Builders of small machine tools and handling units need a ball screw with a flanged nut to drive a carriage along rails. The rails guide the carriage and carry all side load. The screw turns; the nut, bolted to the carriage, must not.

The carriage housing exists: a 28 H7 bore and six M5 threads to DIN 69051-5 form B, size 16 (flange 48 x 10 mm, flats 40 mm apart, holes on a 38 mm circle). The screw's ends enter 10 mm bores, 14 mm deep: a bearing at one end, and at the other a clamp hub carried by the drive's own bearings. Both can be moved along the bed to suit.

Fine chips and coolant mist reach the screw. It is greased twice a year, and worn seals must be replaceable without taking the nut off the screw. A stronger nut of similar length is planned later for the same screw shaft.

We turn, mill, grind round and flat work, heat-treat, press and weld, but have no machine that rolls or grinds helical forms. Regular suppliers cast, forge, sinter, mould plastics and rubber, and stock standard parts.

| Need | Target or limit |
|---|---|
| Yearly volume | 10,000 |
| Stroke | at least 120 mm |
| Travel speed | at least 0.7 m/s, motor at most 3,000 rpm |
| Working thrust, both ways | 2 kN |
| Drive torque at that thrust | at most 6.5 N m |
| Thrust at rest, without denting | 12 kN |
| Life at working thrust | 500 km |
| Axial play | at most 0.05 mm |
| Travel error | ISO 3408-3 T7, 0.052 mm in 300 mm |
| Overall length | at most 250 mm |
| Nut length | at most 70 mm |
| Mass | at most 0.6 kg |
| Works cost | at most €60 |

## Design

## Speed and torque set the lead

At 3,000 rpm, 0.7 m/s needs a lead of 0.7 x 60,000 / 3,000 = 14 mm. The torque limit works from the other side: at 90% efficiency, 6.5 N m allows 6,500 x 2π x 0.9 / 2,000 = 18.4 mm. I take 16 mm, right hand. That gives 0.8 m/s and 2,000 x 16 / (2π x 0.9) = 5.7 N m. A 20 mm lead would need 7.1 N m.

A life of 500 km is 31 million turns, so the dynamic rating must be at least 2 kN x ∛31.25 = 6.3 kN.

The shaft gets two starts, with grooves 8 mm apart. This nut runs in only one of them. The other is for the stronger nut, whose second circuit can then lie beside the first. With a single start it would have to follow the first, and the nut would far exceed 70 mm. The price is a second groove to cut on every shaft.

## Getting the balls back inside a 28 mm body

| Choice | Taken | Alternative | Why it loses |
|---|---|---|---|
| Return path | hole along the nut's wall, a deflector at each end | tube outside the nut | the body must enter a 28 mm bore |
| | | insert that returns the balls after each turn | it must carry them 16 mm back, across the idle groove |
| Ball | 2.778 mm | 3.175 mm | on the same ball circle, about 0.6 mm of steel is left on each side of the return hole |
| | | 2.381 mm | the lower estimate of the static rating falls from 14.1 to about 12.1 kN, with almost no margin |
| Loaded turns | 2.7 | 1.7 | 32 balls hold about 9 kN at rest |
| | | 3.7 | the nut grows to 76 mm |
| Play | graded balls | two nuts preloaded against each other | over 0.2 kg more, which breaks the mass limit |

The ball centres run on a 15.3 mm circle. The return hole is 3.1 mm in diameter, 1.12 ball diameters, and lies 11.5 mm from the axis. It leaves 0.89 mm of steel to the raceway's root and 0.95 mm to the outside.

The circuit holds 71 balls, 50 of them loaded. Its centre line is 199.7 mm long and the balls take 71 x 2.778 = 197.2 mm, plus about 1 mm because they touch along chords of its curves, so about 1.5 mm stays free. That is roughly half a ball.

## Carrying thrust on the flanks

Each groove is a gothic arch with a flank radius of 0.53 ball diameters, 1.47 mm. The balls bear at 45 degrees, so thrust either way finds a flank. Shared equally, 2 kN puts 2,000 / (50 x sin 45° x cos 18.4°) = 60 N on each ball, and 12 kN puts 358 N. The arcs reach 75 degrees from the root, because the contact patch climbs the flank under heavy load.

I rate the screw at 14.8 kN at rest. The ISO 3408-5 estimate is 14.1 kN at 45 degree contact and 15.4 kN at the 50 degrees that the balls take under such a load. The dynamic rating is estimated at about 8 kN. Both ratings are still to be tested.

## A shaft whose grooves run out

The shaft is 15 mm over the lands and about 12.5 mm at the groove root. The 10 mm journals are smaller than the root, so the cutting tool runs clear at both ends. Each journal is 13 mm long, with a 1 x 0.2 mm relief for the grinding wheel at its shoulder. The shoulders pass thrust to the end supports.

A 60 mm nut and 120 mm of stroke need at least 180 mm of thread. I take 200 mm, which gives 138 mm of stroke with 1 mm of thread beyond each wiper. Overall length is 226 mm. A shallow seam runs along the middle of each land.

## Turning the balls round

The deflector's tongue dips into the shaft groove and guides the balls out along the tangent. A bend of 3.5 mm radius then leads them into the return hole. The channel is an open U that the flat pocket wall closes, so a mould slide can form it. That wall slopes in by 0.15 mm and meets the raceway with almost no step.

An M2 x 10 screw holds each deflector, with 4.2 mm of thread in the nut. A long tail stops it turning about the screw. The same moulding fits both ends.

## Chips out, grease in

A plastic wiper snaps into each end of the nut. Its lip follows the shaft's profile, and a lug in the pocket's mouth keeps it in phase with the grooves. A small notch beside the lug takes a blade to prise it out. The deflectors have their own screws, so the balls stay in when a wiper is off.

Grease enters an M6 port in the flange rim. A 2 mm duct leads it to a groove in the back of the flange-end deflector, which opens into the ball bend.

## Materials and processes

| Piece | Material | Process | What it asks of the shape |
|---|---|---|---|
| Nut | 16MnCr5 | turned from bar, raceway traced, milled, drilled, case-hardened in the bore, body and flange shoulder ground, raceway polished | groove runs right through; pockets open to the ends with 1.6 mm corner radii |
| Shaft | C45 | ends turned and centred, grooves traced, hardened, straightened, journals ground, raceway polished | journals below the root; DIN 332 A centres |
| Deflector, 2 | acetal | injection moulded with two slides | side-open channel, 1 degree draft |
| Wiper, 2 | TPU | injection moulded, two plates | thin lip that strips off the mould |

Thread rolling would suit 10,000 shafts a year, but we cannot roll or grind a helix. Both raceways are therefore traced soft on the lathe and polished once hard.

The cost aim decides on one circuit rather than two. It also decides on moulded deflectors: 20,000 a year spread the tool cost, where milling the channel and tongue would be paid for on every piece.

Bought parts are the balls (7/64 inch), two ISO 4762 M2 x 10 screws and an ISO 4026 M6 x 6 set screw that plugs the grease port.

## Building it without losing balls

1. Gauge both raceways and choose the ball grade.
2. Fill the return hole with greased balls.
3. Load each deflector, push it into its pocket and fix its screw with thread lock.
4. Lay the other balls in the raceway round a mandrel.
5. Screw the shaft in, which pushes the mandrel out. Measure the play and change the ball grade if needed.
6. Run a wiper along the thread from each end and snap it in.
7. Grease the nut and plug the port.

## Check against the brief

| Target | Verdict |
|---|---|
| 10,000 a year | tracing time and raceway yield to be tested |
| Stroke 120 mm | met: 138 mm; about 133 mm if a wide end block meets the M5 screw heads |
| 0.7 m/s | met by the lead: 0.8 m/s; ball flow at 3,000 rpm to be tested |
| 2 kN at up to 6.5 N m | met by calculation: 5.7 N m, and within the limit down to 79% efficiency |
| 12 kN at rest | to be tested; rated 14.8 kN, lower estimate 14.1 kN |
| 500 km | to be tested; (8 / 2)³ million turns x 16 mm is about 1,000 km |
| Play 0.05 mm | set to 0.04 mm; to be measured on every screw |
| T7 | to be tested |
| Length 250 mm, nut 70 mm | met: 226 and 60 mm |
| 0.6 kg | met: 0.52 kg |
| €60 | not costed; one circuit, shared mouldings and stock parts serve it |
| Existing housing and end bores | met: 28 g6 body, standard flange, 10 h6 journals |
| Seal change with the nut on the shaft | met; each wiper comes off over its own end of the shaft, which must be freed |
| Fine chips, coolant mist, grease twice a year | not shown; wiper sealing and grease life over six months to be tested in chips and mist |
| Later, stronger nut | second groove provided; that nut is not designed |

Weak spots still open:

- **Raceway accuracy.** Polishing does not correct ovality from hardening, or the bow that is left after straightening. Every raceway must be gauged over balls; if too many fail, hardening and straightening must change.
- **Thin steel.** Outside the deflector pocket the wall is 0.85 mm. It falls to 0.65 mm at the flange's grinding relief and 0.35 mm at the plain end's chamfer. Hardened right through, it could crack: before release the case depth must be set, and these walls masked from carburising or thickened.
- **End supports.** A single 6000 deep-groove bearing is not enough for 2 kN of thrust. The machine needs angular-contact bearings, sized for 2 kN in work and 12 kN at rest; the builders have yet to say whether theirs are.
- **No stops, no self-locking.** The machine must limit travel, or the nut runs off and spills its balls. An upright axis needs a brake. I must ask the builders who provides both.

design.py (build123d, millimetres) builds the pieces and their assembly, and ends with product, the parts list, where each made piece names the folder of its shop programs. Its other words: bodies: what moves as one, the first standing still; joins: how the copies of a body hold; joints: a tree, each at 0 in the pose drawn; order: each copy with the way it comes from, and how far; show: about six seconds of the product at work; stands: false if it is held, hung or bolted down; mounted: what a wall, door or bench holds; comes_out: pulls right out; part_of: the larger machine; yearly: how many are made in a year; spec: the ratings, loads, sizes and flows of such a product; turn: leaves its place by turning; lead: screwed in along its way; tolerances: datums, sizes and fits that matter, by piece.

FILE: design.py
"""Ball screw 15 x 16, two starts, with a flanged single nut and one circuit of balls."""
from math import acos, asin, atan, atan2, cos, degrees, hypot, pi, radians, sin, sqrt, tan

from build123d import *


# Raceway: right hand, gothic arch
LEAD, STARTS = 16, 2
BALL_D, LOADED, RETURNING = 2.778, 50, 21  # balls of 7/64 inch
LOADED_STEP, RETURNING_STEP = 1.005 * BALL_D, 1.03 * BALL_D  # from ball to ball, along their curved way
PITCH_R = 7.65  # of the ball centres
ARCH_R, CONTACT = 0.53 * BALL_D, 45  # the balls bear at CONTACT degrees once the play is taken up
FLANK = 75  # degrees from the root: the arcs hold the whole contact patch at the static rating
AXIAL_PLAY = 0.04  # set on each screw by the choice of graded balls
PITCH = LEAD // STARTS
LEAD_ANGLE = atan(LEAD / (2 * pi * PITCH_R))
ARCH_BACK = (ARCH_R - BALL_D / 2) * cos(radians(CONTACT))  # an arc's centre from the ball's: radially, and to the side
ARCH_ASIDE = (ARCH_R - BALL_D / 2) * sin(radians(CONTACT)) - AXIAL_PLAY * cos(LEAD_ANGLE) / 4
ARCH_ANGLES = [degrees(asin(ARCH_ASIDE / ARCH_R)), *range(15, FLANK + 1, 10)]

# Shaft
SHAFT_D, THREAD_L, THREAD_CHAMFER = 15, 200, 0.5
JOURNAL_D, JOURNAL_L, JOURNAL_CHAMFER = 10, 13, 0.3  # plain h6 seats, for bearings 6000 or a clamp coupling
GROOVE_W, SHOULDER_R = 3.9, 0.9  # over its rounded shoulders
SEAM_R, SEAM_DEPTH = 0.5, 0.2  # the seam along the middle of each land
CENTRE_D, CENTRE_PILOT, CENTRE_DEPTH = 3.35, 1.6, 3.4
RELIEF_W, RELIEF_DEPTH = 1, 0.2  # wheel run-out at each ground shoulder
SHAFT_L = THREAD_L + 2 * JOURNAL_L
SHAFT_SHIFT = 12  # of its middle from the nut's, toward the flange
OVERRUN = 1  # thread that stays beyond the wiper at each end of the stroke

# Nut: DIN 69051-5 form B, body 28 g6
NUT_L, BODY_D, BODY_CHAMFER = 60, 27.99, 0.5
FLANGE_D, FLANGE_T, FLATS, EDGE = 48, 10, 40, 0.4
BOLT_CIRCLE, BOLT_D, BOLT_STEP = 38, 5.5, 45
BORE_D = 15.8
SEAT_D, SEAT_DEPTH = 23.5, 3  # takes a wiper
SLOT_D, SLOT_W = 24.5, 1.2  # takes the wiper's rim
PRY_D, PRY_AT = 3, (5.5, 10)  # a notch beside the wiper's lug, to prise it out
PORT_D, PORT_CORE, PORT_THREAD, PORT_DEPTH, PORT_ANGLE = 6, 5, 8, 9.5, 157.5  # M6 for a grease nipple DIN 71412
DUCT_D, DUCT_L, DUCT_SLANT, PLUG_L = 2, 9, 12, 6  # the duct ends on the deflector's grease way
FACE_Z = NUT_L / 2
FLANGE_Z = FACE_Z - FLANGE_T
SEAT_Z = FACE_Z - SEAT_DEPTH

# Ball return. In a pocket's coordinates the balls leave the shaft on the x axis and run on along y.
RETURN_R, RETURN_D, BEND_R, WRAPS = 11.5, 3.1, 3.5, 3
PICKUP_ANGLE = 45
POCKET_R, HEEL_X, HEEL_Y = 1.6, 6.7, 9.4  # corner radius, and the corner that makes room for the bend's outer wall
TAIL_X, TAIL_Y, FLOOR_Z = -3.8, 9.2, 19  # the tail keeps the deflector from turning about its screw
LEAD_IN = 0.15  # the pocket's flat wall closes in on the raceway's root, so that the balls meet no step
RETURN_Y = sqrt(RETURN_R**2 - PITCH_R**2)
SWING = degrees(acos(PITCH_R / RETURN_R))  # from the pick-up to the return hole
PICKUP_Z = (WRAPS / 2 - SWING / 360) * LEAD
BEND_Y = RETURN_Y - BEND_R
BEND_Z = PICKUP_Z + BEND_Y * tan(LEAD_ANGLE) - BEND_R / cos(LEAD_ANGLE)
POCKET_CORNERS = [(PITCH_R - LEAD_IN, 0), (PITCH_R, RETURN_Y), (HEEL_X, HEEL_Y), (TAIL_X, TAIL_Y)]

# Deflector, screwed onto the pocket's floor
POCKET_PLAY, SHAFT_GAP, DRAFT = 0.04, 0.25, 1
TOP_Z = SEAT_Z - 0.2  # clear of the wiper
NOSE_AT, NOSE_W, TONGUE_X = 3.3, 2, 5  # the tongue's tip beyond the pick-up, its width and its back
SCREW_D, SCREW_L, HEAD_D, HEAD_Z, SCREW_R, SCREW_ANGLE = 2, 10, 3.8, 24.8, 9.7, 66  # ISO 4762
SCREW_HOLE, HEAD_ROOM, SCREW_CORE, SCREW_THREAD, SCREW_DEPTH = 2.1, 4.2, 1.6, 5, 6.2
WAY_Z, WAY_W, WAY_DEPTH = 23.4, 1.4, 0.7  # grease way along its back, from the duct into the bend
OUTLET_X = PITCH_R + 0.25  # the bend's outer wall ends here, outside the line on which the balls run

# Wiper
RECESS_D, RECESS_DEPTH = 19.4, 1
LIP_D, LIP_ROOT, LIP_TIP = 12, 0.7, 0.6  # a thin cone that leans outward: it bends aside, and lets spent grease out
RIM_D, RIM_LEAD_IN = 24.4, 0.7
SQUEEZE, LIP_SQUEEZE = 0.03, 0.02  # a side: in the seat and notch, and on the shaft; it is drawn as moulded

PICKUP = Rot(0, 0, PICKUP_ANGLE)
ENDS = [PICKUP, PICKUP * Rot(0, 0, 2 * SWING) * Rot(180, 0, 0)]  # flange end, plain end
PORT = Rot(0, 0, PORT_ANGLE) * Pos(FLANGE_D / 2, 0, FACE_Z - FLANGE_T / 2) * Rot(0, 90, 0)
DUCT = PORT * Pos(0, 0, -PORT_DEPTH / 2) * Rot(0, -DUCT_SLANT, 0)
SCREW = Rot(0, 0, SCREW_ANGLE) * Pos(SCREW_R, 0, 0)  # in a pocket
NUT_AT = Pos(0, FACE_Z, FLATS / 2) * Rot(90, 0, 0)
UPWARD, DOWNWARD = ((Align.CENTER, Align.CENTER, end) for end in (Align.MIN, Align.MAX))


def groove_at(z):
    """Carries a section in the XZ plane to where the loaded groove passes height z, in a pocket's coordinates."""
    return Pos(0, 0, z) * Rot(0, 0, 360 * (z - PICKUP_Z) / LEAD)


def arch(side, angle):
    """A flank's point, angle degrees from the root, as (r, z) in a plane through the axis. side: -1 shaft, 1 nut."""
    out, across = PITCH_R + side * (ARCH_R * cos(radians(angle)) - ARCH_BACK), ARCH_R * sin(radians(angle)) - ARCH_ASIDE
    ahead = across * sin(LEAD_ANGLE)
    return hypot(out, ahead), across * cos(LEAD_ANGLE) + LEAD * atan2(ahead, out) / (2 * pi)


def shaft_groove():
    """The arch with rounded shoulders."""
    with BuildSketch(Plane.XZ) as section:
        with BuildLine():
            flank = Spline(*[arch(-1, angle) for angle in ARCH_ANGLES])
            shoulder = RadiusArc(flank @ 1, (SHAFT_D / 2 + 0.02, GROOVE_W / 2), -SHOULDER_R)
            Polyline(shoulder @ 1, (SHAFT_D / 2 + 0.5, GROOVE_W / 2), (SHAFT_D / 2 + 0.5, 0))
            mirror(about=Plane.XZ)
        make_face()
    return section.sketch.face()


def seam():
    with BuildSketch(Plane.XZ) as section, Locations((SHAFT_D / 2 - SEAM_DEPTH + SEAM_R, PITCH / 2)):
        Circle(SEAM_R)
    return section.sketch.face()


def nut_groove():
    """The arch, run out into the bore."""
    with BuildSketch(Plane.XZ) as section:
        with BuildLine():
            flank = Spline(*[arch(1, angle) for angle in ARCH_ANGLES])
            Polyline(flank @ 1, flank @ 1 + (flank % 1) * 0.3, (PITCH_R, 0))
            mirror(about=Plane.XZ)
        make_face()
    return section.sketch.face()


def coil(section, turns=1):
    """A section in the XZ plane, swept along the lead."""
    return Solid.sweep(section, Edge.make_helix(LEAD, turns * LEAD, PITCH_R), is_frenet=True)


def pocket(play=0):
    """Outline of a deflector's pocket: along the balls' way, round the heel, and on to the tail."""
    with BuildSketch() as outline:
        Polygon(*POCKET_CORNERS, align=None)
        offset(amount=POCKET_R - play)
    return outline.sketch


def shaft_gap():
    """The room that the deflector leaves for the shaft; it opens toward the tail, for the mould's slide."""
    r = SHAFT_D / 2 + SHAFT_GAP
    with BuildSketch() as room, Locations(Rot(0, 0, -DRAFT) * Pos(-r, 0)):
        SlotCenterToCenter(2 * r, 2 * r)
    return room.sketch


def turnaround(lead_in=0, down_to=0):
    """The balls' way from the pick-up: along the helix's tangent, round the bend, into the return hole."""
    top = (BEND_Y - BEND_R * sin(LEAD_ANGLE), BEND_Z + BEND_R * cos(LEAD_ANGLE))
    with BuildLine(Plane.YZ.offset(PITCH_R)) as path:
        Line((-lead_in, PICKUP_Z - lead_in * tan(LEAD_ANGLE)), top)
        RadiusArc(top, (RETURN_Y, BEND_Z), BEND_R)
        Line((RETURN_Y, BEND_Z), (RETURN_Y, down_to))
    return path.wire()


def channel():
    """The deflector's guide: a U that the pocket's flat wall closes."""
    path = turnaround(3, FLOOR_Z - 1)
    with BuildPart() as guide:
        with BuildSketch(Plane(path @ 0, x_dir=(1, 0, 0), z_dir=path % 0)):
            with BuildLine():
                bottom = CenterArc((0, 0), RETURN_D / 2, 90 + DRAFT, 180 - 2 * DRAFT)
                left, right = PolarLine(bottom @ 0, RETURN_D, DRAFT), PolarLine(bottom @ 1, RETURN_D, -DRAFT)
                Line(left @ 1, right @ 1)
            make_face()
        sweep(path=path)
    return guide.part


def rib(section):
    """A section that runs along the shaft's thread beyond the pick-up."""
    return groove_at(PICKUP_Z - 2) * coil(section, 0.9)


def tongue():
    """The deflector's scoop, with a round nose."""
    scoop = rib((Plane.XZ * Pos(PITCH_R, 0) * Circle(BALL_D / 2 - SHAFT_GAP)).face())
    with BuildPart() as part:
        with BuildSketch(Plane.YZ.offset(TONGUE_X)):
            with Locations(Pos(0, PICKUP_Z) * Rot(0, 0, degrees(LEAD_ANGLE)) * Pos(NOSE_AT + BALL_D * 2, 0)):
                SlotOverall(BALL_D * 4, NOSE_W)
        extrude(amount=PITCH_R)
        add(scoop, mode=Mode.INTERSECT)
    return part.part


def grease_way():
    """A groove along the deflector's back, which the pocket's wall closes."""
    floor = pocket(WAY_DEPTH)
    with BuildPart() as groove:
        with BuildSketch(Plane.YZ.offset(HEEL_X)), Locations((HEEL_Y, WAY_Z)):
            Rectangle(2 * POCKET_R, WAY_W, align=(Align.MIN, Align.CENTER))
        extrude(amount=SHAFT_D, both=True, taper=-DRAFT)
        extrude(floor, amount=FACE_Z, mode=Mode.SUBTRACT)
    return groove.part


def make_shaft():
    end, shoulder, land, r = SHAFT_L / 2, THREAD_L / 2, SHAFT_D / 2, JOURNAL_D / 2
    grooves = [coil(shaft_groove()), coil(seam())]  # traced on the lathe instead of rolled
    with BuildPart() as shaft:
        with BuildSketch(Plane.XZ):
            Polygon((0, 0), (land, 0), (land, shoulder - THREAD_CHAMFER), (land - THREAD_CHAMFER, shoulder),
                    (r - RELIEF_DEPTH, shoulder), (r - RELIEF_DEPTH, shoulder + RELIEF_W), (r, shoulder + RELIEF_W),
                    (r, end - JOURNAL_CHAMFER), (r - JOURNAL_CHAMFER, end), (0, end), align=None)
            mirror(about=Plane.XZ)
        revolve(axis=Axis.Z)
        with Locations(Pos(0, 0, end), Rot(180, 0, 0) * Pos(0, 0, end)):
            CounterSinkHole(CENTRE_PILOT / 2, CENTRE_D / 2, CENTRE_DEPTH, 60)
        reach = THREAD_L // 2 // PITCH + 1
        for k in range(-reach - STARTS, reach):
            with Locations((0, 0, k * PITCH)):
                add(grooves, mode=Mode.SUBTRACT)
    return shaft.part


def make_nut():
    r, outline = BODY_D / 2, pocket()
    groove = coil(nut_groove())  # in one start; traced on the lathe and polished instead of ground
    with BuildPart() as nut:
        with BuildSketch(Plane.XZ):
            Polygon((BORE_D / 2, -FACE_Z), (r - BODY_CHAMFER, -FACE_Z), (r, BODY_CHAMFER - FACE_Z), (r, FLANGE_Z - RELIEF_W),
                    (r - RELIEF_DEPTH, FLANGE_Z - RELIEF_W), (r - RELIEF_DEPTH, FLANGE_Z), (FLANGE_D / 2 - EDGE, FLANGE_Z),
                    (FLANGE_D / 2, FLANGE_Z + EDGE), (FLANGE_D / 2, FACE_Z), (BORE_D / 2, FACE_Z), align=None)
        revolve(axis=Axis.Z)
        Box(2 * FLANGE_D, FLATS, 2 * NUT_L, mode=Mode.INTERSECT)
        chamfer(nut.faces().sort_by(Axis.Z)[-1].outer_wire().edges(), EDGE)
        with Locations((0, 0, FACE_Z)), PolarLocations(0, 2), PolarLocations(BOLT_CIRCLE / 2, 3, -BOLT_STEP, 3 * BOLT_STEP):
            CounterSinkHole(BOLT_D / 2, BOLT_D / 2 + EDGE, FLANGE_T, 90)
        for end in ENDS:
            with Locations(end * Pos(0, 0, SEAT_Z)):
                Cylinder(SEAT_D / 2, SEAT_DEPTH, align=UPWARD, mode=Mode.SUBTRACT)
                Cylinder(SLOT_D / 2, SLOT_W, align=UPWARD, mode=Mode.SUBTRACT)
                with Locations(PRY_AT):
                    Cylinder(PRY_D / 2, SEAT_DEPTH, align=UPWARD, mode=Mode.SUBTRACT)
            with BuildSketch(Plane(end * Pos(0, 0, FLOOR_Z))):
                add(outline)
            extrude(amount=FACE_Z - FLOOR_Z, mode=Mode.SUBTRACT)
            with Locations(end * SCREW * Pos(0, 0, FLOOR_Z)):
                Hole(SCREW_D / 2, SCREW_THREAD)
                Hole(SCREW_CORE / 2, SCREW_DEPTH)
        with Locations(PICKUP * Pos(PITCH_R, RETURN_Y)):
            Hole(RETURN_D / 2)
        for turn in range(-2, 2):
            add(PICKUP * groove_at(turn * LEAD) * groove, mode=Mode.SUBTRACT)
        with Locations(PORT):
            CounterSinkHole(PORT_D / 2, PORT_D / 2 + EDGE, PORT_THREAD, 90)
            Hole(PORT_CORE / 2, PORT_DEPTH)
        with Locations(DUCT):
            Cylinder(DUCT_D / 2, DUCT_L, align=DOWNWARD, mode=Mode.SUBTRACT)
    return nut.part


def make_deflector():
    outline, gap, scoop, ways = pocket(POCKET_PLAY), shaft_gap(), tongue(), [channel(), grease_way()]
    with BuildPart() as shaft_room:
        extrude(gap, amount=FACE_Z)
        add(scoop, mode=Mode.SUBTRACT)
    with BuildPart() as deflector:
        with BuildSketch(Plane.XY.offset(FLOOR_Z)):
            add(outline)
        extrude(amount=TOP_Z - FLOOR_Z)
        add([shaft_room.part, *ways], mode=Mode.SUBTRACT)
        with Locations((OUTLET_X, RETURN_Y, HEAD_Z)):
            Box(BALL_D, BALL_D, TOP_Z - FLOOR_Z, align=(Align.MIN, Align.MIN, Align.MAX), mode=Mode.SUBTRACT)
        with Locations(SCREW * Pos(0, 0, HEAD_Z)):
            Box(2 * HEAD_ROOM, HEAD_ROOM, SEAT_DEPTH, align=UPWARD, mode=Mode.SUBTRACT)
            Hole(SCREW_HOLE / 2)
    return deflector.part


def make_wiper():
    r, recess, lip_z = SEAT_D / 2 + SQUEEZE, RECESS_D / 2, FACE_Z - RECESS_DEPTH
    lug, lobes = pocket(-SQUEEZE), [rib(Pos(-LIP_SQUEEZE, 0, 0) * section) for section in (shaft_groove(), seam())]
    with BuildPart() as shaft_room:
        Cylinder(SHAFT_D / 2 - LIP_SQUEEZE, 2 * NUT_L, rotation=(0, 0, -60))
        with PolarLocations(0, STARTS):
            add(lobes, mode=Mode.SUBTRACT)
    with BuildPart() as wiper:
        with BuildSketch(Plane.XZ):
            Polygon((LIP_D / 2, FACE_Z - LIP_TIP), (recess, lip_z - LIP_ROOT), (recess, SEAT_Z), (SEAT_D / 2 - SQUEEZE, SEAT_Z),
                    (RIM_D / 2, SEAT_Z + RIM_LEAD_IN), (RIM_D / 2, SEAT_Z + SLOT_W), (r, SEAT_Z + SLOT_W), (r, FACE_Z),
                    (recess, FACE_Z), (recess, lip_z), (LIP_D / 2, FACE_Z), align=None)
        revolve(axis=Axis.Z)
        with BuildSketch(Plane.XY.offset(SEAT_Z)):
            add(lug)
            Circle((r + recess) / 2, mode=Mode.SUBTRACT)
        extrude(amount=SEAT_DEPTH)
        add(shaft_room.part, mode=Mode.SUBTRACT)
    return wiper.part


def make_ball():
    with BuildPart() as ball:
        Sphere(BALL_D / 2)
    return ball.part


def make_screw():
    with BuildPart() as screw:
        Cylinder(HEAD_D / 2, SCREW_D, align=UPWARD)
        Cylinder(SCREW_D / 2, SCREW_L, align=DOWNWARD)
        rims = screw.edges().sort_by(Axis.Z)
        chamfer([rims[0], rims[-1]], 0.2)
        with BuildSketch(Plane.XY.offset(SCREW_D)):
            RegularPolygon(0.75, 6, major_radius=False)
        extrude(amount=-1.1, mode=Mode.SUBTRACT)
    return screw.part


def make_plug():
    with BuildPart() as plug:
        Cylinder(PORT_D / 2, PLUG_L, align=DOWNWARD)
        chamfer(plug.edges().sort_by(Axis.Z)[0], 0.6)
        with BuildSketch():
            RegularPolygon(PORT_D / 4, 6, major_radius=False)
        extrude(amount=-2, mode=Mode.SUBTRACT)
    return plug.part


def ball_centres():
    """The loaded balls, then the returning ones."""
    raceway = PICKUP * groove_at(-PICKUP_Z) * Edge.make_helix(LEAD, 2 * PICKUP_Z, PITCH_R)
    way_back = Wire([edge for end in ENDS for edge in (end * turnaround()).edges()])
    return [path @ (0.5 + (k - (n - 1) / 2) * step / path.length)
            for path, n, step in ((raceway, LOADED, LOADED_STEP), (way_back, RETURNING, RETURNING_STEP)) for k in range(n)]


def point(place, x, y, z):
    return list((place * Pos(x, y, z)).position)


def way(place, x, y, z):
    """A direction at a place in the nut, as it lies in the product."""
    return list((NUT_AT * place * Pos(x, y, z)).position - (NUT_AT * place).position)


BALLS = {f"Ball-{k + 1}": centre for k, centre in enumerate(ball_centres())}
IN_RACEWAY, ON_RETURN = list(BALLS)[:LOADED], list(BALLS)[LOADED:]
IN_HOLE = [ball for ball in ON_RETURN if abs(BALLS[ball].Z) < FLOOR_Z]
IN_DEFLECTOR = [[ball for ball in ON_RETURN if side * BALLS[ball].Z > FLOOR_Z] for side in (1, -1)]
AXIS_AT = [0, 0, FLATS / 2]
STROKE = THREAD_L - NUT_L - 2 * OVERRUN
TURN_RANGE = [360 * (side * STROKE / 2 - SHAFT_SHIFT) / LEAD for side in (-1, 1)]
STATIC_RATING, THRUST, EFFICIENCY = 14800, 2000, 0.9  # newtons at rest, and in work
JOURNALS = [[JOURNAL_D / 2, 0, side * (THREAD_L + JOURNAL_L) / 2] for side in (-1, 1)]
RACEWAY = {"class": "ISO 3408-3 T7", "ball_circle": 2 * PITCH_R, "size": [-0.01, 0.01], "roundness": 0.008, "form": 0.005, "ra": 0.4,
           "axial_play": [0, 0.05]}  # gauged over balls, once hard and polished

if __name__ == "__main__":
    deflector, screw, wiper, ball = make_deflector(), make_screw(), make_wiper(), make_ball()
    assembly = Compound(children=[
        NUT_AT * make_nut(),  # Nut-1
        NUT_AT * PICKUP * groove_at(SHAFT_SHIFT) * make_shaft(),  # Shaft-1
        *[NUT_AT * end * deflector for end in ENDS],  # Deflector
        *[NUT_AT * end * SCREW * Pos(0, 0, HEAD_Z) * screw for end in ENDS],  # Deflector screw, thread lock
        *[NUT_AT * end * wiper for end in ENDS],  # Wiper
        *[NUT_AT * Pos(centre) * ball for centre in BALLS.values()],  # Ball
        NUT_AT * PORT * Pos(0, 0, -EDGE) * make_plug(),  # Grease plug, thread lock-1
    ])

product = {
    "name": "Ball screw 15 x 16 with flanged nut",
    "yearly": 10000,
    "part_of": "linear axis of a machine",
    "stands": False,
    "mounted": ["Nut-1"],  # the nut is bolted to a carriage that travels, and the shaft lies in the machine's bearings
    "pieces": {
        "Nut": {"folder": "nut", "material": "case-hardening steel 16MnCr5", "finish": "steel"},
        "Shaft": {"folder": "shaft", "material": "steel C45", "finish": "polished steel"},
        "Deflector": {"folder": "deflector", "material": "acetal (POM)", "finish": "black plastic"},
        "Wiper": {"folder": "wiper", "material": "TPU", "finish": "black plastic"},  # 85 Shore A
        "Deflector screw, thread lock": {"bought": f"ISO4762 M{SCREW_D}x{SCREW_L}"},
        "Ball": {"bought": f"BALL {BALL_D}"},
        "Grease plug, thread lock": {"bought": f"ISO4026 M{PORT_D}x{PLUG_L}"},
    },
    "bodies": {"nut": ["Nut-1"], "shaft": ["Shaft-1"]},
    "joins": [["Wiper-1", "Nut-1", "snap"], ["Wiper-2", "Nut-1", "snap"]],
    # In use the shaft turns in its place and the nut travels; this is the same motion, seen from the nut
    "joints": [{"name": "turn", "type": "screw", "on": "nut", "moves": "shaft", "at": AXIS_AT, "axis": [0, -1, 0], "pitch": LEAD,
                "range": TURN_RANGE, "comes_out": True}],  # no stops: the machine limits the stroke, and a nut that is run off spills its balls
    "order": [  # grease and a mandrel hold the balls until the shaft is in; neither is drawn
        {"put": ["Nut-1"]},
        *[{"put": [ball], "from": [0, 1, 0], "travel": NUT_L} for ball in IN_HOLE],
        *[step for n, (end, balls) in enumerate(zip(ENDS, IN_DEFLECTOR), 1) for step in (
            {"group": f"return {n}", "steps": [{"put": [f"Deflector-{n}"]},
                                               *[{"put": [ball], "from": way(end, 1, 0, 0), "travel": 5} for ball in balls]]},
            {"put": [f"@return {n}"], "from": way(end, 0, 0, 1), "travel": 15},
            {"put": [f"Deflector screw, thread lock-{n}"], "from": way(end, 0, 0, 1), "travel": 20})],
        *[{"put": [ball], "path": [[-BALLS[ball].X, 0, -BALLS[ball].Y], [0, -NUT_L, 0]]} for ball in IN_RACEWAY],
        {"put": ["Shaft-1"], "from": [0, -1, 0], "travel": SHAFT_L, "lead": LEAD, "at": AXIS_AT},
        *[{"put": [f"Wiper-{n}"], "from": way(end, 0, 0, 1), "travel": THREAD_L / 2} for n, end in enumerate(ENDS, 1)],  # along the thread, once the play is set
        {"put": ["Grease plug, thread lock-1"], "from": way(PORT, 0, 0, 1), "travel": 10},
    ],
    "show": [{"move": {"turn": TURN_RANGE[0]}, "seconds": 2}, {"move": {"turn": TURN_RANGE[1]}, "seconds": 3}, {"move": {"turn": 0}, "seconds": 1.5}],
    "spec": {
        "size": [FLANGE_D, SHAFT_L, FLATS], "grams": 520, "rpm": 3000,
        "mates": [["Nut-1", "ball nut 16"], ["Shaft-1", "shaft seat 6000"]],
        "loads": [{"on": "Shaft-1", "newtons": STATIC_RATING, "way": [0, 1, 0]},
                  {"joint": "turn", "newton_metres": THRUST * LEAD / (2000 * pi * EFFICIENCY)}],
    },
    "tolerances": {
        "Nut": {"general": "ISO 2768-mK", "datums": [[0, (BODY_D + FLATS) / 4, FLANGE_Z], [BODY_D / 2, 0, 0], [0, FLATS / 2, FACE_Z - FLANGE_T / 2]],
                "raceway": {**RACEWAY, "lead_error": 0.008, "run_out_of_body": 0.02, "run_out_of_flange": 0.016},
                "features": [{"at": [BODY_D / 2, 0, 0], "size": [-0.01, 0.003], "ra": 0.8},  # 28 g6
                             {"at": [0, 0, 0], "d": BORE_D, "size": "H8", "position": 0.02},  # cut in one holding with the raceway
                             {"at": [0, (BODY_D + FLATS) / 4, FACE_Z], "place": 0.03},
                             {"at": point(PICKUP, PITCH_R, RETURN_Y, 0), "d": RETURN_D, "size": "H9", "position": 0.1, "ra": 1.6},
                             *[{"at": point(end, 0, TAIL_Y, FLOOR_Z), "place": 0.03} for end in ENDS],
                             *[{"at": point(end, PITCH_R + POCKET_R - LEAD_IN / 2, RETURN_Y / 2, HEAD_Z), "place": 0.03} for end in ENDS],
                             *[{"at": [d / 2, 0, side * z], "size": "H10", "ra": 3.2}
                               for d, z in ((SEAT_D, FACE_Z - 1), (SLOT_D, SEAT_Z + SLOT_W / 2)) for side in (-1, 1)]]},
        "Shaft": {"general": "ISO 2768-mK", "datums": JOURNALS,
                  "raceway": {**RACEWAY, "lead_error_in_300": 0.052, "run_out_to_journals": 0.04},
                  "features": [{"at": at, "size": "h6", "ra": 0.4} for at in JOURNALS]},
    },
}
